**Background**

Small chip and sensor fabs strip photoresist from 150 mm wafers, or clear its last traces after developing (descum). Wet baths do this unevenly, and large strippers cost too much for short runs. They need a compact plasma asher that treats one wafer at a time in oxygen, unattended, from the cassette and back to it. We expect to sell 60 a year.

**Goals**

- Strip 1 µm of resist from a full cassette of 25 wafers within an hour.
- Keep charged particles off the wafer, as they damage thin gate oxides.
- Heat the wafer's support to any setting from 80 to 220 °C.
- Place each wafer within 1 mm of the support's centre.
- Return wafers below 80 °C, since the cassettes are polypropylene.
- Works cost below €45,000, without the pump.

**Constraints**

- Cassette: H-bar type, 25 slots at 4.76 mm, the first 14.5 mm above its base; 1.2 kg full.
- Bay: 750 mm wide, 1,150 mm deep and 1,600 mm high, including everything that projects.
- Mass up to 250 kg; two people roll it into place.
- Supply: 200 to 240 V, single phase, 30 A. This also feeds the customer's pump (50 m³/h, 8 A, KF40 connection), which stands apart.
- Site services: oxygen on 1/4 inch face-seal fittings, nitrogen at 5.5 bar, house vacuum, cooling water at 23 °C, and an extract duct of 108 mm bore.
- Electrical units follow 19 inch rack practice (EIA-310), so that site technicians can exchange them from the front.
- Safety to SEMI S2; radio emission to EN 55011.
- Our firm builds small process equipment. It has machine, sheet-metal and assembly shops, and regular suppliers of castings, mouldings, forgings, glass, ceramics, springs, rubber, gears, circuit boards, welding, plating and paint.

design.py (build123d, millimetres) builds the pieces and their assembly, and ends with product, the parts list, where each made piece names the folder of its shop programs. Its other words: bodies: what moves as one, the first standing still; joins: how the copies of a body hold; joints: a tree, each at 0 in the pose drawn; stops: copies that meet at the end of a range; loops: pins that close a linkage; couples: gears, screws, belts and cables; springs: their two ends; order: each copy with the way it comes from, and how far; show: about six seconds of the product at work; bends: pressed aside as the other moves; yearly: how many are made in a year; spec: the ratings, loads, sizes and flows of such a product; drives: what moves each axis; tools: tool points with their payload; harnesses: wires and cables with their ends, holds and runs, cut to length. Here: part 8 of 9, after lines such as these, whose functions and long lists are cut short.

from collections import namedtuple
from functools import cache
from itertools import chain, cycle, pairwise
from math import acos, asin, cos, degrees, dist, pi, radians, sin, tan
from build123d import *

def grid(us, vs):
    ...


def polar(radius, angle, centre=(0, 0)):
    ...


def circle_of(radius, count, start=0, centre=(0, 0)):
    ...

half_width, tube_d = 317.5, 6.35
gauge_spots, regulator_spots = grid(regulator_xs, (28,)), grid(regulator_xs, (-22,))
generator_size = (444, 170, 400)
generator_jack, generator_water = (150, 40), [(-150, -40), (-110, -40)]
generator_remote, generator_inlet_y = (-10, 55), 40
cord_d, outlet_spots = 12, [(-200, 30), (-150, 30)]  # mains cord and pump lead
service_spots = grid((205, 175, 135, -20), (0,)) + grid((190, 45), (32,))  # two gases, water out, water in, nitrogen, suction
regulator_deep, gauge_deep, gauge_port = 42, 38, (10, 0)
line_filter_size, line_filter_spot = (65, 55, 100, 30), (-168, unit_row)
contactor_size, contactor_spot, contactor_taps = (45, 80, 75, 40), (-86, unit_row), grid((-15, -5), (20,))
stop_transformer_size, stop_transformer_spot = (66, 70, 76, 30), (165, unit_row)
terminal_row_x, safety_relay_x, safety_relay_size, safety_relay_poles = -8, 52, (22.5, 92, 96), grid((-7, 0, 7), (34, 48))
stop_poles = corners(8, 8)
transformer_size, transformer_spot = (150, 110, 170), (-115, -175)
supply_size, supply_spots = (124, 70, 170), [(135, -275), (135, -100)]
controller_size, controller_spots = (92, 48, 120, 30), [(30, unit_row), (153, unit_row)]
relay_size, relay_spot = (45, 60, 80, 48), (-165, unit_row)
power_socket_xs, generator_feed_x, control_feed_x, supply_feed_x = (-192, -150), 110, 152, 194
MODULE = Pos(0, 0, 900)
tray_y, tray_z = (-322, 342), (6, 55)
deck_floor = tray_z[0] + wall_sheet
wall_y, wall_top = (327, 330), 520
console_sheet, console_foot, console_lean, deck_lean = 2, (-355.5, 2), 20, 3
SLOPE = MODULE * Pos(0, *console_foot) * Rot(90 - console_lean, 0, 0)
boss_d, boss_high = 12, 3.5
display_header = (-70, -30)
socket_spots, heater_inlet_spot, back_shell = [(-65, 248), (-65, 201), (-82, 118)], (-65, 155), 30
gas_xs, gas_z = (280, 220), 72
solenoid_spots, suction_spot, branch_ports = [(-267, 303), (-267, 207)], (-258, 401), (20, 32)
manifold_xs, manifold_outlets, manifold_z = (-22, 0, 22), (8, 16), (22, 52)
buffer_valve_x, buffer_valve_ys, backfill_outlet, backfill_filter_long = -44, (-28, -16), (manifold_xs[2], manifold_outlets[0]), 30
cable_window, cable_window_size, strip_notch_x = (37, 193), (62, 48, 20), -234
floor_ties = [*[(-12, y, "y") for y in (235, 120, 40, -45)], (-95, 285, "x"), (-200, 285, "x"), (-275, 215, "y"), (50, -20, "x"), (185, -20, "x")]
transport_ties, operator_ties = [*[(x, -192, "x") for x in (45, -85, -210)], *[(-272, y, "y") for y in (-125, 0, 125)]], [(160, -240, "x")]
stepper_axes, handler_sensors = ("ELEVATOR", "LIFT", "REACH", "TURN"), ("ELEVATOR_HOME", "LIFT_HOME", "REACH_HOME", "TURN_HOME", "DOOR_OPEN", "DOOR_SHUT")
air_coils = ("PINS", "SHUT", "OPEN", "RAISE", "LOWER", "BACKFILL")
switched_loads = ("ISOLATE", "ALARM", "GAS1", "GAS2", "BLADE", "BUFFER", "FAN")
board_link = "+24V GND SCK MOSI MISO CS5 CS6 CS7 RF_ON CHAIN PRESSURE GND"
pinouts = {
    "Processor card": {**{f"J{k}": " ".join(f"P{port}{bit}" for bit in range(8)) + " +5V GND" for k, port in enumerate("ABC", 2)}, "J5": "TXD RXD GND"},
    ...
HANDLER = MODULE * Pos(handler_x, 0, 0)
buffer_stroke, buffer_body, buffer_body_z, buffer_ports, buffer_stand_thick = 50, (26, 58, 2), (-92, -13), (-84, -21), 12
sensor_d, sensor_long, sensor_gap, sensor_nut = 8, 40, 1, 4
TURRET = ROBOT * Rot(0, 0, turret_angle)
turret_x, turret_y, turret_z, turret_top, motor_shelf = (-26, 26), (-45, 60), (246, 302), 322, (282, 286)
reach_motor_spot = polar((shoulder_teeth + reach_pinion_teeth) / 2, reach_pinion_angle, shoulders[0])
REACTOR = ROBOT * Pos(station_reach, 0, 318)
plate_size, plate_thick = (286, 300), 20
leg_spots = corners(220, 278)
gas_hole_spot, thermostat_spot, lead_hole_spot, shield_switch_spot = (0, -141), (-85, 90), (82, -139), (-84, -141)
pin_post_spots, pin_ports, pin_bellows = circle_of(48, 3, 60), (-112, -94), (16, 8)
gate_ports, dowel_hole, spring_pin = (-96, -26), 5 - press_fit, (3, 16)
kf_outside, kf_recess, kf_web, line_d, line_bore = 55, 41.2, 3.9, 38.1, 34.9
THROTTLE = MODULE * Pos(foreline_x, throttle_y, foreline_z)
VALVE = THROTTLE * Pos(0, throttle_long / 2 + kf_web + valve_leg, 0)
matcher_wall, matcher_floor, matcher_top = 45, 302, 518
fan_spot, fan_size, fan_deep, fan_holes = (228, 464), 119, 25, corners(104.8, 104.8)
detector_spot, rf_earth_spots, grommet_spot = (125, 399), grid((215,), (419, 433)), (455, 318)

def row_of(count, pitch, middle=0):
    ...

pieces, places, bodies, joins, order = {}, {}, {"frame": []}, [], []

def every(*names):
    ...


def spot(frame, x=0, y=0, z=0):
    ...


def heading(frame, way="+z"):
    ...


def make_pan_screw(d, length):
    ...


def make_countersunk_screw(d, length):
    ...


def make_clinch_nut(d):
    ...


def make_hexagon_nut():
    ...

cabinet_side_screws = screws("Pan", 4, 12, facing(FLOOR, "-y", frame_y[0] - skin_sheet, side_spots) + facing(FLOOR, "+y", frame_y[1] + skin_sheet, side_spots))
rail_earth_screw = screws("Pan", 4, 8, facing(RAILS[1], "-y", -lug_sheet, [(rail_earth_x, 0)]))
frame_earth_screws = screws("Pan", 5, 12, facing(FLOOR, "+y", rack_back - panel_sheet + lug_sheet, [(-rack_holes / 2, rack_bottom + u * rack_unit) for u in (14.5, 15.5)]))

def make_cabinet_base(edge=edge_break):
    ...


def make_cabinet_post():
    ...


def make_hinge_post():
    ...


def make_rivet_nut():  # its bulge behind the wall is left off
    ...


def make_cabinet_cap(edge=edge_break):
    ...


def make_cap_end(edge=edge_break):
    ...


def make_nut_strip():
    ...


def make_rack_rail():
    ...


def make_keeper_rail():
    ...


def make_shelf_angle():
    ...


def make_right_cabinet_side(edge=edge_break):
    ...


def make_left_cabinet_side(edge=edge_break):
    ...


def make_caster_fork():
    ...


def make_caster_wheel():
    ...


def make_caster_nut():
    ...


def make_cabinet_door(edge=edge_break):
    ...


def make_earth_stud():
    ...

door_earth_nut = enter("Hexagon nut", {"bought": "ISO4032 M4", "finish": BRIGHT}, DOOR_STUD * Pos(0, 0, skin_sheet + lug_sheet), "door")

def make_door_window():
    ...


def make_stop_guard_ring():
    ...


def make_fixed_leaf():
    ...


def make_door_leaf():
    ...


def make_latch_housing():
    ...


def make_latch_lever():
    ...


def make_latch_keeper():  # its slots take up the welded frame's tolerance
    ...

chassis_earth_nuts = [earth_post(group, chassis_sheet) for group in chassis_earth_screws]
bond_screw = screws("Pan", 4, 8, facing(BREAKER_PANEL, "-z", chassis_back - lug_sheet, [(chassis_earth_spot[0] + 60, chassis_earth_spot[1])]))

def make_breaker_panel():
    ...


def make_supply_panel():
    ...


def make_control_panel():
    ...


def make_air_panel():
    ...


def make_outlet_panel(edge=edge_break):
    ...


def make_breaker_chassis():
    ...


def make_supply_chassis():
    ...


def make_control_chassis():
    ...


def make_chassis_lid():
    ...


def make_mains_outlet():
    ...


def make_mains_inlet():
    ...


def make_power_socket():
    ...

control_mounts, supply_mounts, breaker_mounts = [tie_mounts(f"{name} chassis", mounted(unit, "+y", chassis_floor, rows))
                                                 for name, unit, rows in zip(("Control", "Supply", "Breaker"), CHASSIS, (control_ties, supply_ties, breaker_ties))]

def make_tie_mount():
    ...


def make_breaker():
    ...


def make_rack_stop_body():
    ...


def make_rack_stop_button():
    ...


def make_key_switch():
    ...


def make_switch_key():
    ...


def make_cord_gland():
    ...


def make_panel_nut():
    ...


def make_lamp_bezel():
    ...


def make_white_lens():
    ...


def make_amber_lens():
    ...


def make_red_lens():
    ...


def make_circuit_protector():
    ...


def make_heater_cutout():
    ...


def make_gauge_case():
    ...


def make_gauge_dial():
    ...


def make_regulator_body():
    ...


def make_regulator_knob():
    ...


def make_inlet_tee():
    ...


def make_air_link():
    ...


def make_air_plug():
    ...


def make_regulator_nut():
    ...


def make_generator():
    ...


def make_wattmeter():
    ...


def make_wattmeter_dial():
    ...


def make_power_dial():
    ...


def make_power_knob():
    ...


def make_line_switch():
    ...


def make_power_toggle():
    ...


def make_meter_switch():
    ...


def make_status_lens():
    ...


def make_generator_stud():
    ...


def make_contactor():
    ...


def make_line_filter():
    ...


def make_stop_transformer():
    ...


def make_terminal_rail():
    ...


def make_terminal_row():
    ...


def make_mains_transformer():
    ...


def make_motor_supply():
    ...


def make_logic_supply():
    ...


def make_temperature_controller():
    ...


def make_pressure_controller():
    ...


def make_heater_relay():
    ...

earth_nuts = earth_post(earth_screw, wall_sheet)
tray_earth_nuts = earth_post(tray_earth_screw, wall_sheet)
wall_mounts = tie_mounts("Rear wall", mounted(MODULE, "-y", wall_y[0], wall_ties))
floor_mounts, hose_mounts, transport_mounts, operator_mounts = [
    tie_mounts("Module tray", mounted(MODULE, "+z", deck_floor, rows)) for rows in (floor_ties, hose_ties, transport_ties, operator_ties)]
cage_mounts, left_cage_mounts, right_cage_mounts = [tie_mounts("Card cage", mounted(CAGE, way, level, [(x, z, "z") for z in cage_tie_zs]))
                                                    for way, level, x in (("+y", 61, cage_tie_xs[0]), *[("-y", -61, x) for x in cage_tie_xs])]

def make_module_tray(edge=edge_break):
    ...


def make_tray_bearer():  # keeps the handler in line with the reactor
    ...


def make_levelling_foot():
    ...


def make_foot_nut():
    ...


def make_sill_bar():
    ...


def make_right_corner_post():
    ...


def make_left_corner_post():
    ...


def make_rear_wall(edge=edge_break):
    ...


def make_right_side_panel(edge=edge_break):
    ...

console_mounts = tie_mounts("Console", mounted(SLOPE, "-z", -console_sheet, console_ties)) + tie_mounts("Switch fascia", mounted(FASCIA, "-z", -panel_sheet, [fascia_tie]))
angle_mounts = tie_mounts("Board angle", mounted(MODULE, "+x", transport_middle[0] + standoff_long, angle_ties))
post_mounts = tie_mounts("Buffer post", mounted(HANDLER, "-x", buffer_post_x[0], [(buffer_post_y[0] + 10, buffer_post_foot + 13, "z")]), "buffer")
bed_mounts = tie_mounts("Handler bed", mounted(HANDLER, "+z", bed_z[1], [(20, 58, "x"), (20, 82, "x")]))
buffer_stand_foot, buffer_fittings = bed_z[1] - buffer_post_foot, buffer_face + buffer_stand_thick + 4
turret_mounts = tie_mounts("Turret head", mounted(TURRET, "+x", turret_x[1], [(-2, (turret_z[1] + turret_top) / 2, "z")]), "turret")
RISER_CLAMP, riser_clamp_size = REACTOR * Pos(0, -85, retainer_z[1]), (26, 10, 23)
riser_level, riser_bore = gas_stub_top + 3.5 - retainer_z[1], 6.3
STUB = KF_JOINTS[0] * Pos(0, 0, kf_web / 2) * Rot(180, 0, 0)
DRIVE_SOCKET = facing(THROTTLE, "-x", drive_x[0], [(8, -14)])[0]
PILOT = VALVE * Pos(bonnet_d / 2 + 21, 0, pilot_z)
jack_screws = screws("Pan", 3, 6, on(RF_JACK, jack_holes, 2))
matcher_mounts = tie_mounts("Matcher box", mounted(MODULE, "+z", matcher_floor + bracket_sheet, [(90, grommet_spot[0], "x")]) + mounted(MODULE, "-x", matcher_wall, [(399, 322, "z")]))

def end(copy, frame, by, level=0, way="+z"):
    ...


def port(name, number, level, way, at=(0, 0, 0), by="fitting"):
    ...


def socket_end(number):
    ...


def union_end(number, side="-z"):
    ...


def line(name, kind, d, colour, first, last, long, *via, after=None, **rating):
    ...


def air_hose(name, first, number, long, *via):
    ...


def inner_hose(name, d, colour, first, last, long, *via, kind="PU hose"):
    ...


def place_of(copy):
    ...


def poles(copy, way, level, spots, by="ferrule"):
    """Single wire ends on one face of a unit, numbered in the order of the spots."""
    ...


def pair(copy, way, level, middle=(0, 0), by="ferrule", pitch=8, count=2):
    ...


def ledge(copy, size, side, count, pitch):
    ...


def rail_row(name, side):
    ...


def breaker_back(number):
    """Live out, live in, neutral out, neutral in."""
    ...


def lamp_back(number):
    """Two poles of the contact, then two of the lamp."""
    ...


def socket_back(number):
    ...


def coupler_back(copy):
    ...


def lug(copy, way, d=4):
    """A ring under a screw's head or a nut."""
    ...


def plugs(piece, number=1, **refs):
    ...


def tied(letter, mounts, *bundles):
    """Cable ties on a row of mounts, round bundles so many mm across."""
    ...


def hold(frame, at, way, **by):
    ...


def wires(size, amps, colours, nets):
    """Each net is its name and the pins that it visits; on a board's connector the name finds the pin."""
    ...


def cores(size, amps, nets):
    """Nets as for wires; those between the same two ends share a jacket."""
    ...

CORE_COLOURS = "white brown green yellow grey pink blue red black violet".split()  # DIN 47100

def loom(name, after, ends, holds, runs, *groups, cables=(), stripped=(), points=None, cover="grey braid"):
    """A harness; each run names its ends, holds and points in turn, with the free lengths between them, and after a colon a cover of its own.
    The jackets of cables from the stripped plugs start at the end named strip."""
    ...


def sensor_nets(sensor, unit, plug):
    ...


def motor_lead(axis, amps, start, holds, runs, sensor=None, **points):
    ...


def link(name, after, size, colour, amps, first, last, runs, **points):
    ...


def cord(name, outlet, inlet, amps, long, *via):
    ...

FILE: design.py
def outgoing(name, socket, gland, mm2, amps, runs, **points):
    """A mains cable that is clamped in a gland and goes on outside."""
    through, plug = places["Cord gland"][gland - 1], {**port(socket, 1, 14, "+z", by="M23 3"), "amps": 32, "mm2": 6, "fitted_in_place": True, "keyed": "key"}
    cores = [[net, str(k), str(k), colour, load] for k, (net, colour, load) in enumerate((("L", "brown", amps), ("N", "blue", amps), ("PE", "green-yellow", 0)), 1)]
    return loom(name, "@outlet unit", {"plug": plug, "site": {"by": "open", "at": spot(through, z=70), "out": heading(through, "-z")}},
                {"gland": hold(through, (0, 0, 7), "+z", by=f"Cord gland-{gland}")}, runs, points=points, cover=None,
                cables=[{"kind": f"3x{mm2} mains cable", "d": cord_d, "from": "plug", "to": "site", "cores": cores}])


RAINBOW = "brown red orange yellow green blue violet grey white"

breaker_loom = loom(
    "Breaker loom", breaker_mounts[0],
    {**{name: poles(copy, "-z", -18, circle_of(5.5, 3), "screw") for name, copy in zip(("inlet", "out1"), every("Power socket", "Pump outlet"))},
     "earth": lug(chassis_earth_nuts[2][1].copies[0], "+x"), "socket": socket_back(8),
     "raw": ledge("Line filter-1", line_filter_size, -1, 2, 14), "clean": ledge("Line filter-1", line_filter_size, 1, 2, 14),
     "kin": ledge("Contactor-1", contactor_size, 1, 4, 10), "kout": ledge("Contactor-1", contactor_size, -1, 4, 10), "feed": rail_row("Terminal", -1), "row": rail_row("Terminal", 1),
     "tap": poles("Contactor-1", "+z", contactor_size[2] / 2, contactor_taps),
     "high": ledge("Stop transformer-1", stop_transformer_size, -1, 2, 10), "low": ledge("Stop transformer-1", stop_transformer_size, 1, 2, 10),
     "mirror": poles("Contactor-1", "-z", -contactor_size[2] / 2, contactor_taps),
     "send": poles("Safety relay-1", "+z", safety_relay_size[2] / 2, safety_relay_poles),  # A1, 13, 14, S11, S21
     "sense": poles("Safety relay-1", "-z", -safety_relay_size[2] / 2, safety_relay_poles),  # A2, S12, S22, S33, S34
     "stop": poles("Rack stop body-1", "-z", -45, stop_poles), "key": pair("Key switch-1", "-z", -45), "on": lamp_back(1), "off": lamp_back(2),
     **{f"cb{k}": breaker_back(k) for k in range(1, 6)}, **{f"out{k}": coupler_back(copy) for k, copy in enumerate(every("Mains outlet"), 2)}},
    tied("t", breaker_mounts, 11, 17, 21, 17, 15, 13, 13, 12),
    """stop 135 t1 120 t2 110 t3 140 t4 140 t5 100 t7 90 t6 160 inlet, on 95 t1, off 110 t1, clean 75 t1, cb1 160 t2, kin 105 t2, tap 110 t2, cb2 100 t2, cb3 125 t3, row 140 t3, cb4 95 t3, cb5 120 t3,
    key 150 t3, low 145 t3, high 115 t4, t4 140 t8 120 out4, out2 115 t8, out3 105 t8, feed 125 t5, kout 105 t7, socket 110 t6, out1 110 t6, raw 110 t6, earth 115 t6,
    send 80 t3, sense 85 t5, mirror 110 t7""",
    wires("6 mm2", 20, "brown blue", "L inlet.1 raw.1, N inlet.2 raw.2, L1 clean.1 cb1.2, N1 clean.2 cb1.4, L2 cb1.1 kin.1, N2 cb1.3 kin.2, L3 kout.1 feed.1, N3 kout.2 feed.5"),
    wires("1.5 mm2", 1.5, "brown blue", "SUPPLY_L cb2.1 out4.1, SUPPLY_N cb2.3 out4.2"),
    wires("2.5 mm2", 8, "brown blue", "PUMP_L cb3.1 out1.1, PUMP_N cb3.3 out1.2"),
    wires("2.5 mm2", 6.5, "brown blue", "RF_L cb4.1 out2.1, RF_N cb4.3 out2.2"),
    wires("1.5 mm2", 3.7, "brown blue", "HEAT_L cb5.1 out3.1, HEAT_N cb5.3 out3.2"),
    *[wires("6 mm2", amps, "brown blue", f"L3 row.{k} cb{k + 1}.2, N3 row.{k + 4} cb{k + 1}.4") for k, amps in enumerate((1.5, 8, 6.5, 3.7), 1)],
    wires("6 mm2", 0.2, "brown blue", "L2 tap.1 high.1, N2 tap.2 high.2"),
    wires("6 mm2", 0, "green-yellow", "PE inlet.3 feed.9, PE feed.10 earth.1"),
    wires("2.5 mm2", 0, "green-yellow", "PE feed.11 out1.3, PE feed.12 out2.3, PE row.11 out3.3, PE row.12 out4.3"),
    wires("0.5 mm2", 0.5, "red", """AC24 low.1 key.1 off.3, KEYED key.2 off.1, READY off.2 send.1, READY off.2 send.2, ARMED send.3 on.1 kin.3 socket.5,
          COIL socket.7 kout.3 kin.4 on.2, COIL socket.7 on.3"""),
    wires("0.5 mm2", 0.05, "violet", """S11 send.4 stop.1, LOOP1 stop.2 socket.1, S12 socket.3 sense.2, S21 send.5 stop.3, LOOP2 stop.4 socket.2, S22 socket.4 sense.3,
          S33 sense.4 mirror.1, S34 mirror.2 sense.5"""),
    wires("0.5 mm2", 0.5, "white", "AC0 low.2 off.4 on.4 kout.4 sense.1 socket.6"), wires("1.5 mm2", 0, "green-yellow", "AC0>PE low.2 row.10"))

supply_loom = loom(
    "Supply loom", supply_mounts[0],
    {"inlet": coupler_back("Mains inlet-2"), "earth": lug(chassis_earth_nuts[1][1].copies[0], "-x"), "socket": socket_back(7),
     "winding": pair("Mains transformer-1", "-z", -transformer_size[2] / 2, (0, 45), pitch=10, count=6),
     **{name.lower(): poles(f"{name} supply-1", "-x", -supply_size[0] / 2, grid((25,), row_of(count, 8))) for name, count in (("Motor", 4), ("Logic", 6))}},
    tied("t", supply_mounts, 8, 10, 7),
    "inlet 125 t3 155 t2 155 t1 110 logic, earth 100 t3, winding 185 t2, socket 160 t2, motor 90 t2",
    wires("1.5 mm2", 1.5, "brown blue", "L inlet.1 winding.1, N inlet.2 winding.2"), wires("1.5 mm2", 0, "green-yellow", "PE inlet.3 earth.1"),
    wires("1 mm2", 2, "black white", "L115 winding.3 motor.1, N115 winding.4 motor.2, L115 winding.5 logic.1, N115 winding.6 logic.2"),
    wires("1 mm2", 4.8, "orange black", "+24V motor.3 socket.1, GND motor.4 socket.2"),
    wires("1 mm2", 2, "red black", "+5V logic.3 socket.3, GND logic.4 socket.4"),
    wires("0.5 mm2", 0.5, "yellow violet", "+15V logic.5 socket.5, -15V logic.6 socket.6"))

control_loom = loom(
    "Control loom", control_mounts[0],
    {"inlet": coupler_back("Mains inlet-1"), "earth": lug(chassis_earth_nuts[0][1].copies[0], "-x"), "signal": socket_back(4), "throttle": socket_back(5), "heater": socket_back(6),
     "cb": breaker_back(6), **{name: pair("Heater cutout-1", "-z", -70, (0, y), pitch=5, count=4) for name, y in (("cutout", -30), ("reset", 0), ("limit", 30))},
     "relay": ledge("Heater relay-1", relay_size, 1, 2, 20), "gate": ledge("Heater relay-1", relay_size, -1, 2, 20),
     "tc": ledge("Temperature controller-1", controller_size, 1, 6, 8), "tin": ledge("Temperature controller-1", controller_size, -1, 6, 8),
     "pc": ledge("Pressure controller-1", controller_size, 1, 8, 8), "pin": ledge("Pressure controller-1", controller_size, -1, 8, 8),
     **{f"cp{k}": pair(f"Circuit protector-{k}", "-z", -36) for k in (1, 2, 3)}, **{f"lamp{k}": lamp_back(k + 2) for k in (1, 2, 3)}},
    tied("t", control_mounts, 9, 10, 8, 10, 11, 9, 9),
    """cb 105 t1 135 t2 130 t3 95 pc, t1 150 t4 145 t5 120 t6 125 inlet, relay 95 t1, cutout 53 t1, reset 135 t2, limit 200 t4, cp1 160 t2, cp2 140 t2, cp3 120 t2, lamp1 200 t3, lamp2 170 t3,
    lamp3 155 t3, tc 105 t2, gate 135 t4, t5 90 t7 135 signal, throttle 110 t7, heater 205 t4, tin 75 t5, pin 90 t6, earth 105 t6""",
    wires("1.5 mm2", 3.7, "brown", "L inlet.1 cb.2, L1 cb.1 cutout.1, SAFE cutout.2 relay.1, HEAT relay.2 heater.1"),
    wires("1.5 mm2", 3.7, "blue", "N inlet.2 cb.4, N1 cb.3 heater.2"), wires("1.5 mm2", 0, "green-yellow", "PE inlet.3 earth.1 heater.3"),
    wires("0.75 mm2", 0.2, "brown", "L1 cb.1 cp1.1 cp2.1 cp3.1, L2 cp1.2 cutout.3, L3 cp2.2 tc.1, L4 cp3.2 pc.1"), wires("0.75 mm2", 0.2, "blue", "N1 cb.3 cutout.4 tc.2 pc.2"),
    wires("AWG22", 0.03, "orange black", "FIRE+ tc.3 gate.1, FIRE- tc.4 gate.2, WARM+ tc.5 lamp2.3, WARM- tc.6 lamp2.4"),
    wires("AWG22", 0.03, "grey", ", ".join(f"TRIP{k} reset.{k} lamp1.{k}, OPEN{k} pc.{k + 4} lamp3.{k}" for k in range(1, 5))),
    wires("AWG22", 1, "red blue green black", ", ".join(f"THROTTLE{k} pin.{k + 4} throttle.{k}" for k in range(1, 5))),
    cores("0.14 screened", 0.01, "TEMP1 signal.1 tin.1, TEMP_SET signal.3 tin.2, GND signal.2 tin.3, PRESSURE signal.4 pin.1, PRESS_SET signal.5 pin.2, GND signal.6 pin.3"),
    wires("AWG26 PTFE", 0, "green white", "TC2+ signal.7 limit.1, TC2- signal.8 limit.2"))  # type K

# The console parts from the module at two plugs; each row is a net, its place in the module and its places in the console
console_signals = [
    *[(f"PA{bit}", "a3", f"readout.{bit + 1}") for bit in range(6)], ("+5V", "a3", "readout.7"), ("GND", "a3", "readout.8"),
    *[(f"PB{bit}", "b3", f"keys.{bit + 1}") for bit in range(6)], ("PB6", "b3", "start.1"), ("GND", "b3", "start.2, keys.7"),
    *[(f"PC{bit}", "c3", f"reader.{bit + 1}") for bit in range(3)], ("+5V", "c3", "reader.4"), ("GND", "c3", "reader.5"),
    ("TXD", "serial3", "display.3"), ("RXD", "serial3", "display.4"), ("GND", "serial3", "display.5")]
console_power = [
    ("+24V", "row.2", "display.1"), ("GND", "row.5", "display.2"),
    *[(net, f"stops.{k}", f"stop.{pole}") for k, (net, pole) in enumerate((("LOOP1", 1), ("LOOP2", 3), ("S12", 2), ("S22", 4)), 1)],
    ("ARMED", "stops.5", "on.1"), ("AC0", "stops.6", "on.4"), ("COIL", "stops.7", "on.2"), ("COIL", "stops.7", "on.3")]


def parted(plug, rows, side):
    """The nets on one side of a pair of plugs: 0 for the module, 1 for the console."""
    return ",".join(f"{net} {plug}.{k} {stops}" for k, (net, *sides) in enumerate(rows, 1) for stops in sides[side].split(","))


def signal_plug(side, other):
    return {"by": "D-sub 25", "at": spot(MODULE, 70, operator_ties[0][1], deck_floor + 10), "out": [side, 0, 0], "row": [0, 1, 0], "mates": f"{other}.signals"}


def power_plug(side, other):
    return {"by": "Micro-Fit 2x5", "at": spot(MODULE, floor_ties[0][0], -135, deck_floor + 10), "out": [0, side, 0], "row": [1, 0, 0], "mates": f"{other}.plug"}


console_loom = loom(
    "Console loom", console_mounts[0],
    {"signals": signal_plug(-1, "Operator cables"), "plug": power_plug(-1, "Module loom"),
     "stop": poles("Stop shroud-1", "-z", -42, stop_poles), "on": lamp_back(6), "start": pair("Start button-1", "-z", -30),
     "readout": {**port("Readout frame", 1, 44, "+x", (0, 0, -console_sheet - boss_high - 9), "JST XH 8"), "row": heading(SLOPE, "+y")},
     "reader": {**port("Card reader", 1, 48, "+x", (0, 0, -70), "JST XH 6"), "row": heading(SLOPE)},
     "display": {**port("Plasma display", 1, 33, "-z", display_header, "JST XH 5"), "row": [1, 0, 0]},
     "keys": {**port("Keypad", 1, 13, "-z", (display_header[0], 0), "JST XH 7"), "row": [1, 0, 0]}},
    tied("t", console_mounts, 5, 8, 13, 5),
    "signals 145 t3 62 t2 85 t1 120 readout, plug 220 t3: grey sleeve, t2 100 t4 110 on: grey sleeve, stop 70 t4, reader 135 t3, start 175 t3, display 140 t3, keys 135 t3",
    cores("0.14", 0.05, parted("signals", console_signals, 1)), wires("AWG22", 0.8, "orange black violet violet violet violet red white red red", parted("plug", console_power, 1)), cover=None)

operator_cables = loom(
    "Operator cables", right_cage_mounts[0], {**plugs("Processor card", 3, a3="J2", b3="J3", c3="J4", serial3="J5"), "signals": signal_plug(1, "Console loom")},
    tied("t", right_cage_mounts + operator_mounts, 11, 11, 11), "signals 58 t3 115 t2 78 t1 103 a3, b3 120 t1, c3 135 t1, serial3 160 t1",
    cores("0.14", 0.05, parted("signals", console_signals, 0)), cover=None)

step_lines = pinouts["Transport board"]["J2"].split()[:8]
transport_cables = loom(
    "Transport cables", left_cage_mounts[0], {**plugs("Processor card", 2, a2="J2", b2="J3"), **plugs("Transport board", steps="J2", homes="J3")},
    tied("t", left_cage_mounts + transport_mounts, *[10] * 8), "a2 112 t1 77 t2 100 t3 133 t4 128 t5 108 t6 128 t7 128 t8 180 steps, b2 125 t1, homes 170 t8",
    cores("0.14", 0.01, ", ".join(f"PA{bit}>{net} a2 steps" for bit, net in enumerate(step_lines)) + ", +5V>RUN a2 steps, GND a2 steps"),
    cores("0.14", 0.01, ", ".join(f"PB{bit}>{net} b2 homes" for bit, net in enumerate((*handler_sensors, "POWERED"))) + ", GND b2 homes"), cover=None)

leg_frames = [Pos(*spot(REACTOR, x, y)[:2], MODULE.position.Z) for x, y in leg_spots]


def leg_tie(number, z, angle, d):
    return hold(leg_frames[number - 1], (*polar(10 + d / 2, angle), z), "+z", tie=f"Reactor leg-{number}")


def dsub_back(number):
    return poles(f"Dsub socket-{number}", "-z", -9, grid(row_of(8, 2.77), (1.42,)), "solder")


def switched(**loads):
    """Each load lies between 24 V and its own output of the interface board."""
    return ", ".join(f"{net} loads {pole}" for load, unit in loads.items() for net, pole in zip(("+24V", load), unit.split()))


module_loom = loom(
    "Module loom", cage_mounts[0],
    {**plugs("Interface board", power="J1", loads="J2", bus="J3", analogue="J4"), **plugs("Transport board", motors="J1"),
     **plugs("Temperature board", chain="J2", couples="J3", control="J4", remote="J5", chart="J6", tuners="J7"),
     **plugs("Processor card", 1, a1="J2", c1="J4", serial1="J5"), "strip": hold(MODULE, (-26, 312, 348), "+z", by="strip"), "plug": power_plug(1, "Console loom"),
     "supply": socket_back(1), "recorder": socket_back(2), "stops": socket_back(3), "host": dsub_back(1), "generator": dsub_back(2), "rack": dsub_back(3),
     "feed": rail_row("Fused", -1), "row": rail_row("Fused", 1), "cage": pair("Card cage-1", "-x", -65, (0, 20)), "earth": lug(earth_nuts[1].copies[0], "-x"),
     "alarm": pair("Alarm-1", "-z", -28, by="spade 4.8"), "manual": pair("Rocker housing-1", "-z", -18, by="spade 4.8"),
     "grip": pair("Vacuum switch-1", "+z", 57, by="spade 6.3", pitch=12), "hood": pair("Hood interlock-1", "-x", -11, (0, 6), "spade 4.8", count=4),
     "shield": pair("Shield interlock-1", "+x", 11, (8, 8), "solder"), "water": port("Flow switch", 1, 9, "-x", (0, 0, 32), "lead"),
     "vacuum": port("Vacuum interlock", 1, 44, "+z", by="lead"),
     "blade": port("Wall solenoid", 1, 21, "+z", (0, 22, 0), "lead"), "buffer": port("Wall solenoid", 2, 21, "+z", (0, 22, 0), "lead"),
     "cover": pair("Hood interlock-2", "-x", -11, (0, 6), "spade 4.8"),
     "air": port("Valve manifold", 1, 8, "-x", (buffer_valve_x, 0, 44), "lead"), "pilot": port("Pilot coil", 1, 15, "+y", (-3, 0, 28), "lead"),
     **{f"gas{k}": port("Gas valve", k, 52, "+z", (0, -28, 0), "lead") for k in (1, 2)},
     **{f"mfc{k}": {**port("Flow controller", k, 46, "-y", (0, 0, 92), "D-sub 9"), "row": [0, 0, 1], "keyed": "by their reach"} for k in (1, 2)},
     "gauge": {**port("Manometer", 1, 38, "+y", (0, 0, 70), "D-sub 9"), "row": [1, 0, 0]}, "cell": pair("Endpoint cell-1", "+x", 8, (0, 11), "solder", 2.5, 3),
     "chuck": end("Chuck heater-1", REACTOR * Pos(0, 0, -41) * Rot(0, 0, 150), "lead", 6.5, "+x"),
     "tune": port("Tuner motor", 1, 15, "+x", (0, 0, -50), "lead"), "load": port("Tuner motor", 2, 15, "+x", (0, 0, -50), "lead"),
     "detector": port("Match detector", 1, 13, "+y", (10, 0, 12), "lead"), "fan": pair("Fan socket-1", "-z", -14, by="solder", pitch=4.2)},
    {**tied("w", wall_mounts, 9, 20, 20, 19, 11, 10, 9, 7), **tied("f", floor_mounts, 18, 17, 17, 10, 13, 12, 7, 15, 12), **tied("k", cage_mounts, 9, 9), **tied("m", matcher_mounts, 7, 9),
     "l0": leg_tie(1, 90, 0, 4), "l1": leg_tie(1, 220, 0, 4), "l2": leg_tie(2, 262, -90, 3), "l3": leg_tie(3, 100, 90, 12), "l4": leg_tie(3, 200, 90, 8), "l5": leg_tie(3, 245, 135, 6),
     "v1": hold(STUB, (0, line_d / 2 + 1.5, -70), "+z", tie="Exhaust elbow-1"), "v2": hold(VALVE, (line_d / 2 + 1.5, 0, -60), "+z", tie="Valve body-1"),
     "top": hold(MODULE, (-58, 312, 366), "+x"), "window": hold(MODULE, (22, 345, cable_window[1]), "+y")},
    """w1 55 top 43 strip 30 w2 90 w3 100 w4 160 f1 120 f2 83 f3 88 f4 85 plug, power 60 w1, loads 60 w1, chain 50 w1, couples 38 w1, control 70 top, remote 50 top, chart 32 top, tuners 60 strip,
    bus 55 top, analogue 80 strip, rack 50 w2, generator 55 w2, host 75 w3, alarm 165 w3: twisted, supply 60 w3, recorder 65 w3, stops 155 f1, w3 85 l2 190 chuck: grey braid,
    w3 85 window 150 m2, m2 185 loop grommet m1 205 fan, cover 175 m2: twisted, tune 80 m2, load 80 m2, detector 72 m1, window 170 v1 235 clamp under v2 160 flange over pilot: twisted,
    w4 160 f5 110 f6 140 w5 100 w6 100 w7 145 w8 75 hood, grip 105 w8, earth 90 w7, blade 80 w7, buffer 78 w6, manual 81 w5, feed 180 f5: grey braid, f6 120 f7 170 motors: grey braid,
    row 150 f1, air 100 f1, cage 135 f4: twisted, f2 150 l0 135 l1 90 shield: twisted, water 65 l1: twisted, f3 100 f8 140 f9 150 l3 105 l4 48 l5 140 sleeve cell, gauge 110 l4, vacuum 100 l4,
    gas1 100 l3, gas2 95 l3, mfc1 115 l3, mfc2 115 l3,
    f8 100 k2 78 k1, a1 155 k1, c1 90 k1, serial1 81 k1""",
    # The terminal row has +24 V on poles 1 to 3, ground on 4 to 8, +5 V on 9, +15 V on 10 and 11 and -15 V on 12
    wires("AWG16", 4.8, "orange black", "+24V supply.1 feed.1, GND supply.2 feed.4"),
    wires("AWG18", 2, "red black", "+5V supply.3 feed.9, GND supply.4 feed.5, +5V row.9 cage.1, GND row.6 cage.2"),
    wires("AWG18", 2.5, "orange black orange orange", "+24V>+24V_IN feed.2 motors, GND feed.6 motors, +24V motors hood.3, VMOT hood.4 motors"),
    wires("AWG18", 0, "green-yellow", "GND feed.8 earth.1"),
    wires("AWG22", 1.1, "orange black", "+24V>+24V_IN row.1 power, GND row.4 power"),
    wires("AWG22", 0.5, "yellow violet", "+15V supply.5 feed.10, -15V supply.6 feed.12, +15V row.10 mfc1.3 mfc2.3 gauge.4, -15V row.12 mfc1.5 mfc2.5 gauge.5, +15V row.11 cell.1"),
    wires("AWG22", 0.5, "black", "GND row.7 mfc1.4 mfc2.4 gauge.9"),
    wires("AWG26", 0.17, "red black", switched(ISOLATE="pilot.1 pilot.2", ALARM="alarm.1 alarm.2")),
    cores("0.14", 0.17, switched(**{load: f"{load.lower()}.1 {load.lower()}.2" for load in switched_loads[4:]})),
    wires("AWG24", 0.34, "red red black black", "+24V loads vacuum.3, PUMPED vacuum.4 gas1.1 gas2.1, GAS1 loads gas1.2, GAS2 loads gas2.2"),
    cores("0.14", 0.05, ", ".join(f"{coil} loads air.{k}" for k, coil in enumerate(air_coils, 1))), wires("AWG22", 0.2, "orange", "VMOT hood.4 air.7"),
    cores("0.14 screened", 0.01, """SET1 analogue mfc1.6, FLOW1 analogue mfc1.2, GND analogue mfc1.7, SET2 analogue mfc2.6, FLOW2 analogue mfc2.2, GND analogue mfc2.7,
          GAUGE analogue gauge.1, GND analogue gauge.8, LIGHT analogue cell.2, GND analogue cell.3"""),
    cores("0.14", 0.01, "+24V analogue grip.1, GRIP analogue grip.2, +24V analogue manual.1, MANUAL analogue manual.2, TXD serial1 host.2, RXD serial1 host.3, GND serial1 host.7"),
    wires("AWG24", 0.02, "white", "+24V chain hood.1, HOOD hood.2 cover.1, COVER cover.2 shield.1, SHIELD shield.2 water.1, WATER water.2 vacuum.1, CHAIN vacuum.2 chain"),
    wires("AWG26 PTFE", 0, "green white", "TC1+ couples chuck.1, TC1- couples chuck.2, TC2+ rack.7 chuck.3, TC2- rack.8 chuck.4"),  # type K
    *[wires("AWG26", 0.01, RAINBOW, ", ".join(f"{net} {plug} {socket}.{k}" for k, net in enumerate(pinouts["Temperature board"][ref].split(), 1)))
      for ref, plug, socket in (("J4", "control", "rack"), ("J5", "remote", "generator"), ("J6", "chart", "recorder"))],
    cores("0.14", 0.13, "TUNE_A tuners tune.1, TUNE_B tuners tune.2, LOAD_A tuners load.1, LOAD_B tuners load.2"),
    cores("0.14 screened", 0.02, "PHASE tuners detector.1, MAGNITUDE tuners detector.2, +12V tuners detector.3, GND tuners detector.4"),
    cores("0.14", 0.01, ", ".join(f"{net}>PA{bit} bus a1" for bit, net in enumerate(pinouts["Interface board"]["J3"].split()[:7])) + ", GND bus a1, MISO>PC0 bus c1, GND bus c1"),
    wires("AWG22", 0.8, "orange black", parted("plug", console_power, 0))[:2], cores("0.34", 0.5, parted("plug", console_power, 0))[2:],
    stripped=("loads", "bus", "analogue", "tuners"), cover=None,
    points={"loop": spot(MODULE, 0, 440, 345), "grommet": spot(MODULE, matcher_wall, *grommet_spot), "sleeve": spot(REACTOR, *lead_hole_spot, -plate_thick / 2),
            "clamp": spot(THROTTLE, 0, -40, -55), "under": spot(THROTTLE, 30, 45, -70), "flange": spot(VALVE, 42, 20, -25), "over": spot(PILOT, -5, 36, 14)})

bonds_and_links = [
    link("Door bond", None, "2.5 mm2 flex", "green-yellow", 0, lug(door_earth_nut[0], "+z"), lug(rail_earth_screw.copies[0], "-z"), "a 170 jamb b", jamb=(-280, -312, 400)),
    link("Rack bond", bond_screw.copies[0], "6 mm2", "green-yellow", 0, lug(bond_screw.copies[0], "-x"),
         {**lug(frame_earth_screws.copies[0], "+x", 5), "after": frame_earth_screws.copies[0]}, "a 240 b"),
    link("Module bond", None, "6 mm2 flex", "grey", 0, lug(tray_earth_nuts[1].copies[0], "+x"), lug(frame_earth_screws.copies[1], "+x", 5), "a 295 notch rim edge b",
         notch=spot(MODULE, strip_notch_x, wall_y[1], 61), rim=spot(MODULE, strip_notch_x, tray_y[1] + 12, 60), edge=(-225, 372, 860)),
    link("RF inlet", jack_screws.copies[0], "2.5 mm2 PTFE", "white", 3.6, port("Coax jack", 1, 8, "-z", by="solder"), port("Match detector", 1, 22, "-x", (0, 0, 20), "solder"), "a 46 b"),
]

def solenoid_end(number, outlet):
    return port("Wall solenoid", number, *((42, "+y") if outlet else (19, "+x")), (0, 0, 11))


def suction_hose(name, kind, d, colour, first, last, holds, *run):
    return {**line(name, kind, d, colour, first, last, 0, after=cage_mounts[0]), "holds": holds, "runs": [["a", *run, "b"]]}


def link_tie(copy, at, angle):
    """A miniature tie round a link of the robot."""
    return hold(place_of(copy) * Pos(*at) * Rot(0, 0, angle), (0, 0, 0), "+x", tie=copy)


suction_hoses = [
    {"name": "Suction supply", "after": cage_mounts[0],
     "ends": {"blade": solenoid_end(1, False), "buffer": solenoid_end(2, False), **{f"port{k}": port("Suction branch", 1, 12, "-x", (0, 0, z)) for k, z in enumerate(branch_ports, 1)}},
     "holds": {**tied("f", hose_mounts, 7, 7), **tied("w", wall_mounts[-3:], 4)},
     "runs": [["port1", 88, "f1", 85, "f2", 295, "w1", 60, "blade"], ["port2", 88, "f1"], ["f2", 245, "buffer"]],
     "cables": [{"kind": "green PU hose 4x2.5", "d": 4, "from": f"port{k}", "to": valve} for k, valve in enumerate(("blade", "buffer"), 1)]},
    suction_hose("Switch tube", "PU hose 4x2.5", 4, "green", solenoid_end(1, True), port("Suction tee", 1, 13, "-x", (0, 0, -25)), {}, 125, (-268, 303, 1262), (-278, 278, 1264), (-303, 280, 1270), (-300, 302, 1274)),
    suction_hose("Buffer tube", "PU hose 3x2", 3, "green", solenoid_end(2, True), port("Buffer nipple", 1, 9, "+z"), {**tied("f", hose_mounts[2:], 3, 3), **tied("c", post_mounts, 3)},
                 370, (-280, 296, 1170), (-300, 285, 1050), (-298, 250, 935), "f1", 125, "f2", 395, (-290, -70, 1040), "c1", 80, (-288, 26, 1221), (-305, 44, 1223)),
    suction_hose("Blade tube", "silicone hose 3x1.5", 3, "white", port("Blade nipple", 1, 10, "+z"), port("Suction tee", 1, 13, "+x", (0, 0, -25)),
                 {"forearm": link_tie("Forearm-2", (72, 9.8, 4), 0), "elbow": link_tie("Forearm-2", (112, 0, 7.6), -40), "arm": link_tie("Upper arm-2", (84, -9, 5), 180),
                  **tied("t", turret_mounts, 3), **tied("w", wall_mounts[-2:], 3, 3)},
                 105, "forearm", 44, (-123, 268, 1254), "elbow", 96, (-83, 294, 1251), (-82, 281, 1240), "arm", 134, "t1", 225, (-118, 250, 1150), "w1", 95, "w2", 85),
]

harnesses = [
    breaker_loom, supply_loom, control_loom, console_loom, operator_cables, transport_cables, module_loom, *bonds_and_links, *suction_hoses,
    loom("Board link", "Interface board-1", {**plugs("Interface board", front="J5"), **plugs("Temperature board", rear="J1")}, {}, "front 55 rear",
         wires("AWG26", 0.3, RAINBOW, ", ".join(f"{net} front rear" for net in board_link.split())), cover="braid"),
    loom("Heater lead", "@gas panel", {"socket": port("Heater inlet", 1, back_shell, "-z", by="lead"), "chuck": end("Chuck heater-1", REACTOR * Pos(0, 0, -48) * Rot(0, 0, 150), "lead", 6.5, "+x"),
                                       "thermostat": port("Plate thermostat", 1, 8, "-y", (0, 0, 11), "lead")},
         {"leg": leg_tie(2, 205, -90, 7)}, "socket 130 leg 200 chuck, leg 105 thermostat",
         wires("1.5 mm2 PTFE", 3.5, "brown brown blue", "HEAT socket.1 thermostat.1, COOLED thermostat.2 chuck.1, N1 socket.2 chuck.2"),
         wires("1.5 mm2 PTFE", 0, "green-yellow", "PE socket.3 chuck.3"), cover="white sleeve"),
    outgoing("Mains cord", "Power socket", 1, 4, 20, "plug 210 gland 64 site"),
    outgoing("Pump lead", "Pump outlet", 2, 2.5, 8, "plug 225 gland 64 site"),
    cord("Generator cord", 1, port("Generator", 1, generator_size[2], "-z", (generator_feed_x, generator_inlet_y), "C19"), 6.5, 695),
    cord("Control cord", 2, port("Mains inlet", 1, 0, "+z", by="C19"), 3.7, 350),
    cord("Supply cord", 3, port("Mains inlet", 2, 0, "+z", by="C19"), 1.5, 195),
    line("Remote cable", "ribbon 15-way", 1, "grey", {**port("Dsub socket", 2, 7, "+z", by="D-sub 25"), "row": [1, 0, 0]},
         {**port("Generator", 1, generator_size[2] + 6, "-z", generator_remote, "D-sub 25"), "row": [1, 0, 0]}, 1125,
         (-28, 410, 1130), (-18, 410, 900), (-15, 340, 770), (-45, 240, 690), (-20, 240, 350), amps=0.05),
    line("Supply cable", "control cable", 12, "grey", socket_end(1), socket_end(7), 725,
         (-65, 478, 1090), (-70, 478, 900), (-75, 410, 775), (-80, 300, 745), (-80, 280, 665), amps=6),
    line("Heater cable", "mains cable", 10, "grey", port("Heater inlet", 1, 14, "+z", by="M23 3"), socket_end(6), 710,
         (-58, 452, 1005), (-50, 445, 880), (-45, 390, 775), (-40, 300, 735), (-40, 285, 560), amps=3.5),
    line("Stop cable", "control cable", 9, "grey", socket_end(3), socket_end(8), 445, (-88, 448, 975), (-97, 430, 860), (-105, 370, 790), amps=1),
    line("Signal cable", "8x0.14 screened cable", 6, "grey", {**end("Dsub socket-3", places["Dsub plug"][0], "D-sub 25", 50), "drawn": "Dsub plug-1"}, socket_end(4), 880,
         (-78, 425, 1190), (-88, 455, 1050), (-100, 450, 880), (-120, 380, 775), (-165, 300, 730), (-170, 280, 550),
         cores=[[net, str(k), str(k), CORE_COLOURS[k - 1], 0.01] for k, net in enumerate([*pinouts["Temperature board"]["J4"].split(), "TC2+", "TC2-"], 1)]),  # the last pair is type K
    line("Throttle cable", "control cable", 6, "grey", {**end("Drive socket-1", DRIVE_SOCKET, "M23 12", 60), "drawn": "Drive plug-1"}, socket_end(5), 706,
         (-100, 548, 1060), (-90, 480, 920), (-95, 390, 780), (-122, 305, 735), (-120, 275, 560), amps=1),
    line("RF cable", "coax", 10, "black", port("Coax jack", 1, 18, "+z", by="BNC"), port("Generator", 1, generator_size[2] + 18, "-z", generator_jack, "BNC"), 1100,
         (40, 410, 1000), (20, 410, 850), (10, 340, 770), (10, 270, 680), (90, 280, 400), (145, 240, 265), amps=3.6),

    line("Fan lead", "control cable", 5, "black", port("Fan frame", 1, fan_size / 2, "+y", (32, 0, fan_deep / 2), "lead"), port("Fan socket", 1, 8, "+z", by="Mini-Fit 2"), 255,
         (243, 486, 1225), (236, 482, 1165), (250, 460, 1135), amps=0.2),
    air_hose("Pins air", union_end(1), 1, 1280, (50, 400, 925), (48, 395, 810), (42, 330, 770), (36, 225, 690)),
    air_hose("Door air", union_end(2), 2, 1240, (74, 400, 925), (70, 395, 810), (62, 330, 770), (56, 225, 690)),
    air_hose("Backfill", union_end(3), 3, 1215, (98, 400, 925), (92, 395, 810), (82, 330, 770), (76, 225, 690)),
    {**air_hose("Valve air", port("Pilot valve", 1, 30, "+x"), 4, 235, (250, 618, 1135), (215, 560, 1135), "tie", 1290, (150, 470, 950), (125, 420, 830), (102, 340, 770), (96, 225, 690)),
     "holds": {"tie": {"tie": "Exhaust elbow-1", "at": spot(STUB, (line_d + tube_d) / 2 + 0.3, 0, -32), "along": [0, -0.7, -0.7]}}},
    *[line(f"Gauge tube {k}", "PU hose 4x2.5", 4, "green", port("Regulator body", k, regulator_deep, "-z", gauge_port), port("Gauge case", k, gauge_deep, "-z"), 85, after="@air rail")
      for k in range(1, len(gauge_spots) + 1)],
    line("Nitrogen feed", "PU hose 6.35x4.3", tube_d, "green", union_end(10, "+z"), port("Inlet tee", 4, 14, "+x"), 855, (190, 270, 600), (192, 235, 400), (192, 120, 305), (192, -200, 298)),
    line("Suction feed", "PU hose 6.35x4.3", tube_d, "green", union_end(12), union_end(11, "+z"), 480, (0, 385, 925), (16, 378, 815), (28, 325, 770), (30, 262, 700)),
    line("Water feed", "PU hose 6.35x4.3", tube_d, "blue", union_end(9, "+z"), port("Generator", 1, generator_size[2] + 22, "-z", generator_water[0]), 670,
         (-18, 275, 620), (-15, 310, 450), (-130, 240, 200)),
    line("Water link", "PU hose 6.35x4.3", tube_d, "blue", union_end(4), port("Generator", 1, generator_size[2] + 22, "-z", generator_water[1]), 1080,
         (124, 400, 925), (122, 395, 810), (118, 330, 770), (116, 270, 690), (30, 310, 400), (-90, 240, 190)),
    line("Water return", "PU hose 6.35x4.3", tube_d, "blue", union_end(5), union_end(8, "+z"), 465, (150, 400, 925), (146, 395, 810), (140, 330, 770), (135, 265, 715)),
    *[line(f"Gas hose {k + 1}", "braided stainless hose", 8, "grey", port("Hose nut", k + 1, 18, "+z"), union_end(6 + k, "+z"), long,
           (gas_xs[k] - 20, 420, 940), (x, 410, 820), (x, 330, 775), (x, 260, 718)) for k, ((x, _), long) in enumerate(zip(service_spots, (525, 490)))],

    # Inside the process module
    *[inner_hose(f"Manifold feed {k + 1}", tube_d, "green", union_end(k + 1, "+z"), port("Valve manifold", 1, 25, "+y", (x, 0, 12)), 140) for k, x in enumerate(manifold_xs)],
    inner_hose("Pins up", 4, "green", port("Valve manifold", 1, 25, "-y", (manifold_xs[0], 0, manifold_outlets[1])),
               port("Pin cylinder", 1, 18, "-y", (0, 0, pin_ports[0])), 260, (52, 112, 960), (125, 105, 1075)),
    inner_hose("Pins down", 4, "green", port("Valve manifold", 1, 25, "-y", (manifold_xs[0], 0, manifold_outlets[0])),
               port("Pin cylinder", 1, 18, "-y", (0, 0, pin_ports[1])), 305, (44, 98, 960), (118, 98, 1095)),
    inner_hose("Door open", 4, "green", port("Valve manifold", 1, 25, "-y", (manifold_xs[1], 0, manifold_outlets[1])),
               port("Door cylinder", 1, 11.5, "-z", (gate_ports[0], 0, 0)), 290, (66, 75, 975)),
    inner_hose("Door shut", 4, "green", port("Valve manifold", 1, 25, "-y", (manifold_xs[1], 0, manifold_outlets[0])),
               port("Door cylinder", 1, 11.5, "-z", (gate_ports[1], 0, 0)), 310, (88, 68, 965)),
    inner_hose("Backfill line", 4, "white", port("Backfill filter", 1, backfill_filter_long, "+z"),
               port("Gas tee", 1, 18, "-x", (0, 0, 14)), 350, (98, 60, 945), (95, 12, 1040), (90, 18, 1160), kind="PFA hose"),
    inner_hose("Plate water in", tube_d, "blue", union_end(4, "+z"), port("Water fitting", 1, 16, "+z"), 265, (115, 265, 1000), (82, 285, 1100)),
    inner_hose("Plate water out", tube_d, "blue", union_end(5, "+z"), port("Flow switch", 1, 56, "+z"), 435, (150, 150, 975), (125, 50, 1005), (82, 44, 1085)),
    inner_hose("Gas line 1", tube_d, "white", port("Gas valve", 1, 50, "-y"), port("Gas tee", 1, 18, "+x", (0, 0, 14)), 340, (280, 15, 1000), (245, 0, 1120), (195, 25, 1180), kind="PFA hose"),
    inner_hose("Gas line 2", tube_d, "white", port("Gas valve", 2, 50, "-y"), port("Gas tee", 1, 30, "+z"), 265, (205, 25, 995), (145, 27, 1100), kind="PFA hose"),
    {**inner_hose("Gas riser", tube_d, "white", port("Gas tee", 1, plate_thick + 10, "-z"), port("Gas elbow", 1, 20, "-y", (0, 0, 3.5)), 222, "clamp", 65, kind="PFA hose"),
     "holds": {"clamp": hold(RISER_CLAMP, (0, 0, riser_level), "+y", by="Riser clamp-1")}},
    {"name": "Buffer air", "after": "@handler",
     "ends": {**{f"valve{k}": port("Valve manifold", 1, manifold_z[1], "+z", (buffer_valve_x, y, 0)) for k, y in enumerate(buffer_valve_ys, 1)},
              **{f"port{k}": port("Buffer cylinder", 1, buffer_fittings, "+x", (0, 0, z)) for k, z in enumerate(buffer_ports, 1)}},
     "holds": tied("t", bed_mounts[:1], 7), "runs": [["valve1", 230, "t1", 135, "port1"], ["valve2", 240, "t1"], ["t1", 195, "port2"]],
     "cables": [{"kind": "green PU hose 4x2.5", "d": 4, "from": f"valve{k}", "to": f"port{k}"} for k in (1, 2)]},
    motor_lead("ELEVATOR", 1.2, port("Elevator motor", 1, 21, "-x", (0, 0, -35), "lead"), {"tie": hold(HANDLER, (-72, 45, 80), "+z", tie="Bed pillar-1")}, "motor 85 tie 180 board"),
    motor_lead("LIFT", 1, port("Lift motor", 1, 21, "-x", (0, 0, -29), "lead"), {}, "motor 205 edge board", edge=(-280, 130, 1010)),
    motor_lead("REACH", 0.5, port("Reach motor", 1, 27, "-z", [-v for v in reach_motor_spot], "lead"),
               {**tied("t", angle_mounts[:1], 4), "fork": hold(TURRET, (0, 0, turret_z[0] - 6), "+z")},
               "motor 16 fork 230 spindle loop t1 155 edge board, sensor 110 side under fork, t1 225 edge home", port("Home sensor", 4, sensor_long, "-z", by="lead"),
               side=spot(TURRET, 38, 4, 255), under=spot(TURRET, 16, 0, 252.5), spindle=(-165, 170, 1060), loop=(-200, 190, 1032), edge=(-262, 275, 1060)),
    motor_lead("TURN", 1, port("Turn motor", 1, 21, "-x", (0, 0, -29), "lead"), tied("t", angle_mounts[1:], 4), "motor 75 t1 120 edge board", edge=(-262, 275, 1125)),
    loom("Sensor loom", "@handler",
         {**plugs("Transport board", j8="J8", j9="J9", j11="J11", j12="J12", j13="J13"),
          **{name: port("Home sensor", k, sensor_long, "-z", by="lead") for k, name in enumerate(("elevator", "lift", "turn"), 1)},
          **{name: port("Door switch", k, 3.5, "-z", (0, 15, 0), "lead") for k, name in enumerate(("shut", "open"), 1)}},
         {"board": hold(MODULE, (-298, 70, 215), "+y"), "p1": hold(HANDLER, (-62, 33, 50), "+z", tie="Bed pillar-1"),
          "p2": hold(HANDLER, (57, 45, 60), "+z", tie="Bed pillar-3"), "leg": leg_tie(1, 170, 90, 6)},
         "board 235 p1 160 p2 200 leg: ties, leg 140 open, j13 195 board, shut 120 leg, j12 170 board, j11 145 board, j9 95 board, j8 75 board, elevator 145 p1, lift 165 edge p2, turn 185 edge p2",
         *[cores("0.08", 0.02, sensor_nets(handler_sensors[k - 8], unit, f"j{k}")) for k, unit in ((8, "elevator"), (9, "lift"), (11, "turn"), (12, "open"), (13, "shut"))],
         points={"edge": spot(HANDLER, 68, 105, 122)}, cover=None),
    loom("Wafer sensor lead", cage_mounts[0],
         {"sensor": port("Wafer sensor", 1, 16, "+x", (0, 0, 4), "lead"), "buffer": port("Buffer cylinder", 1, -buffer_body_z[0], "-z", (7, 26, 0), "lead"),
          "vent": port("Atmosphere switch", 1, 44, "+z", by="lead"), **plugs("Processor card", 2, card="J4")},
         {"leg": leg_tie(1, 200, 225, 6), **tied("t", bed_mounts[1:], 4)}, "sensor 215 leg 220 card, buffer 155 t1 225 leg, vent 205 under leg",
         cores("0.08", 0.02, """+5V card.9 sensor.1, PC0 card sensor.2, GND card.10 sensor.3, +5V card.9 buffer.1, PC1 card buffer.2, PC2 card buffer.3, GND card.10 buffer.4,
               PC3 card vent.1, PC4 card vent.2"""), points={"under": (35, 90, 1065)}, cover=None),  # PC4 is an output, held low
    loom("Throttle lead", "Drive socket-1", {"motor": port("Throttle motor", 1, 25.5, "-y", (0, 0, -42), "lead"), "socket": port("Drive socket", 1, 0, "-z", by="solder")}, {},
         "motor 160 out down in socket", wires("AWG24 silicone", 1, "red blue green black", ", ".join(f"THROTTLE{k} motor.{k} socket.{k}" for k in range(1, 5))),
         points={"out": (-20, 495, 1120), "down": (3, 500, 1084), "in": (3, 530, 1084)}, cover="twisted"),
]

if __name__ == "__main__":
    assembly = Compound(children=[
        *[place * make_pan_screw(4, 8) for place in places["Pan screw M4x8"]],  # Pan screw M4x8
        *[place * make_clinch_nut(4) for place in places["Clinch nut M4"]],  # Clinch nut M4
        places["Cabinet base"][0] * make_cabinet_base(),  # Cabinet base-1
        *[place * make_cabinet_post() for place in places["Cabinet post"]],  # Cabinet post
        places["Hinge post"][0] * make_hinge_post(),  # Hinge post-1
        *[place * make_rivet_nut() for place in places["Rivet nut"]],  # Rivet nut
        *[place * make_nut_strip() for place in places["Nut strip"]],  # Nut strip
        places["Cabinet cap"][0] * make_cabinet_cap(),  # Cabinet cap-1
        *[place * make_cap_end() for place in places["Cap end"]],  # Cap end
        *[place * make_rack_rail() for place in places["Rack rail"]],  # Rack rail
        places["Keeper rail"][0] * make_keeper_rail(),  # Keeper rail-1
        *[place * make_shelf_angle() for place in places["Shelf angle"]],  # Shelf angle
        places["Right cabinet side"][0] * make_right_cabinet_side(),  # Right cabinet side-1
        places["Left cabinet side"][0] * make_left_cabinet_side(),  # Left cabinet side-1
        *[place * make_caster_fork() for place in places["Caster fork"]],  # Caster fork
        *[place * make_caster_wheel() for place in places["Caster wheel"]],  # Caster wheel
        *[place * make_caster_nut() for place in places["Caster nut"]],  # Caster nut
        places["Cabinet door"][0] * make_cabinet_door(),  # Cabinet door-1
        places["Earth stud"][0] * make_earth_stud(),  # Earth stud-1
        *[place * make_hexagon_nut() for place in places["Hexagon nut"]],  # Hexagon nut
        places["Door window"][0] * make_door_window(),  # Door window-1
        places["Stop guard ring"][0] * make_stop_guard_ring(),  # Stop guard ring-1
        *[place * make_fixed_leaf() for place in places["Fixed leaf"]],  # Fixed leaf
        *[place * make_door_leaf() for place in places["Door leaf"]],  # Door leaf
        places["Latch housing"][0] * make_latch_housing(),  # Latch housing-1
        places["Latch lever"][0] * make_latch_lever(),  # Latch lever-1
        places["Latch keeper"][0] * make_latch_keeper(),  # Latch keeper-1
        *[place * make_countersunk_screw(3, 8) for place in places["Countersunk screw M3x8"]],  # Countersunk screw M3x8
        *[place * make_pan_screw(3, 6) for place in places["Pan screw M3x6"]],  # Pan screw M3x6
        *[place * make_pan_screw(4, 6) for place in places["Pan screw M4x6"]],  # Pan screw M4x6
        *[place * make_clinch_nut(5) for place in places["Clinch nut M5"]],  # Clinch nut M5
        *[place * make_clinch_nut(3) for place in places["Clinch nut M3"]],  # Clinch nut M3
        *[place * make_pan_screw(4, 12) for place in places["Pan screw M4x12"]],  # Pan screw M4x12
        places["Breaker panel"][0] * make_breaker_panel(),  # Breaker panel-1
        places["Supply panel"][0] * make_supply_panel(),  # Supply panel-1
        places["Control panel"][0] * make_control_panel(),  # Control panel-1
        places["Air panel"][0] * make_air_panel(),  # Air panel-1
        places["Outlet panel"][0] * make_outlet_panel(),  # Outlet panel-1
        places["Breaker chassis"][0] * make_breaker_chassis(),  # Breaker chassis-1
        places["Supply chassis"][0] * make_supply_chassis(),  # Supply chassis-1
        places["Control chassis"][0] * make_control_chassis(),  # Control chassis-1
        *[place * make_chassis_lid() for place in places["Chassis lid"]],  # Chassis lid
        *[place * make_mains_outlet() for place in places["Mains outlet"]],  # Mains outlet
        *[place * make_mains_inlet() for place in places["Mains inlet"]],  # Mains inlet
        places["Power socket"][0] * make_power_socket(),  # Power socket-1
        *[place * make_tie_mount() for place in places["Tie mount"]],  # Tie mount
        *[place * make_breaker() for place in places["Breaker"]],  # Breaker
        places["Rack stop body"][0] * make_rack_stop_body(),  # Rack stop body-1
        places["Rack stop button"][0] * make_rack_stop_button(),  # Rack stop button-1
        places["Key switch"][0] * make_key_switch(),  # Key switch-1
        places["Switch key"][0] * make_switch_key(),  # Switch key-1
        *[place * make_cord_gland() for place in places["Cord gland"]],  # Cord gland
        *[place * make_panel_nut() for place in places["Panel nut"]],  # Panel nut
        *[place * make_lamp_bezel() for place in places["Lamp bezel"]],  # Lamp bezel
        *[place * make_white_lens() for place in places["White lens"]],  # White lens
        *[place * make_amber_lens() for place in places["Amber lens"]],  # Amber lens
        places["Red lens"][0] * make_red_lens(),  # Red lens-1
        *[place * make_circuit_protector() for place in places["Circuit protector"]],  # Circuit protector
        places["Heater cutout"][0] * make_heater_cutout(),  # Heater cutout-1
        *[place * make_gauge_case() for place in places["Gauge case"]],  # Gauge case
        *[place * make_gauge_dial() for place in places["Gauge dial"]],  # Gauge dial
        *[place * make_regulator_body() for place in places["Regulator body"]],  # Regulator body
        *[place * make_regulator_knob() for place in places["Regulator knob"]],  # Regulator knob
        *[place * make_inlet_tee() for place in places["Inlet tee"]],  # Inlet tee
        *[place * make_air_link() for place in places["Air link"]],  # Air link
        places["Air plug"][0] * make_air_plug(),  # Air plug-1
        *[place * make_regulator_nut() for place in places["Regulator nut"]],  # Regulator nut
        places["Generator"][0] * make_generator(),  # Generator-1
        places["Wattmeter"][0] * make_wattmeter(),  # Wattmeter-1
        places["Wattmeter dial"][0] * make_wattmeter_dial(),  # Wattmeter dial-1
        places["Power dial"][0] * make_power_dial(),  # Power dial-1
        places["Power knob"][0] * make_power_knob(),  # Power knob-1
        places["Line switch"][0] * make_line_switch(),  # Line switch-1
        places["Power toggle"][0] * make_power_toggle(),  # Power toggle-1
        places["Meter switch"][0] * make_meter_switch(),  # Meter switch-1
        *[place * make_status_lens() for place in places["Status lens"]],  # Status lens
        *[place * make_generator_stud() for place in places["Generator stud"]],  # Generator stud
        places["Contactor"][0] * make_contactor(),  # Contactor-1
        places["Line filter"][0] * make_line_filter(),  # Line filter-1
        places["Stop transformer"][0] * make_stop_transformer(),  # Stop transformer-1
        *[place * make_terminal_rail() for place in places["Terminal rail"]],  # Terminal rail
        places["Terminal row"][0] * make_terminal_row(),  # Terminal row-1
        places["Mains transformer"][0] * make_mains_transformer(),  # Mains transformer-1
        places["Motor supply"][0] * make_motor_supply(),  # Motor supply-1
        places["Logic supply"][0] * make_logic_supply(),  # Logic supply-1
        places["Temperature controller"][0] * make_temperature_controller(),  # Temperature controller-1
        places["Pressure controller"][0] * make_pressure_controller(),  # Pressure controller-1
        places["Heater relay"][0] * make_heater_relay(),  # Heater relay-1
        *[place * make_countersunk_screw(4, 12) for place in places["Countersunk screw M4x12"]],  # Countersunk screw M4x12
        *[place * make_pan_screw(4, 10) for place in places["Pan screw M4x10"]],  # Pan screw M4x10
        places["Module tray"][0] * make_module_tray(),  # Module tray-1
        places["Tray bearer"][0] * make_tray_bearer(),  # Tray bearer-1
        *[place * make_levelling_foot() for place in places["Levelling foot"]],  # Levelling foot
        *[place * make_foot_nut() for place in places["Foot nut"]],  # Foot nut
        places["Sill bar"][0] * make_sill_bar(),  # Sill bar-1
        places["Right corner post"][0] * make_right_corner_post(),  # Right corner post-1
        places["Left corner post"][0] * make_left_corner_post(),  # Left corner post-1
        places["Rear wall"][0] * make_rear_wall(),  # Rear wall-1
        places["Right side panel"][0] * make_right_side_panel(),  # Right side panel-1
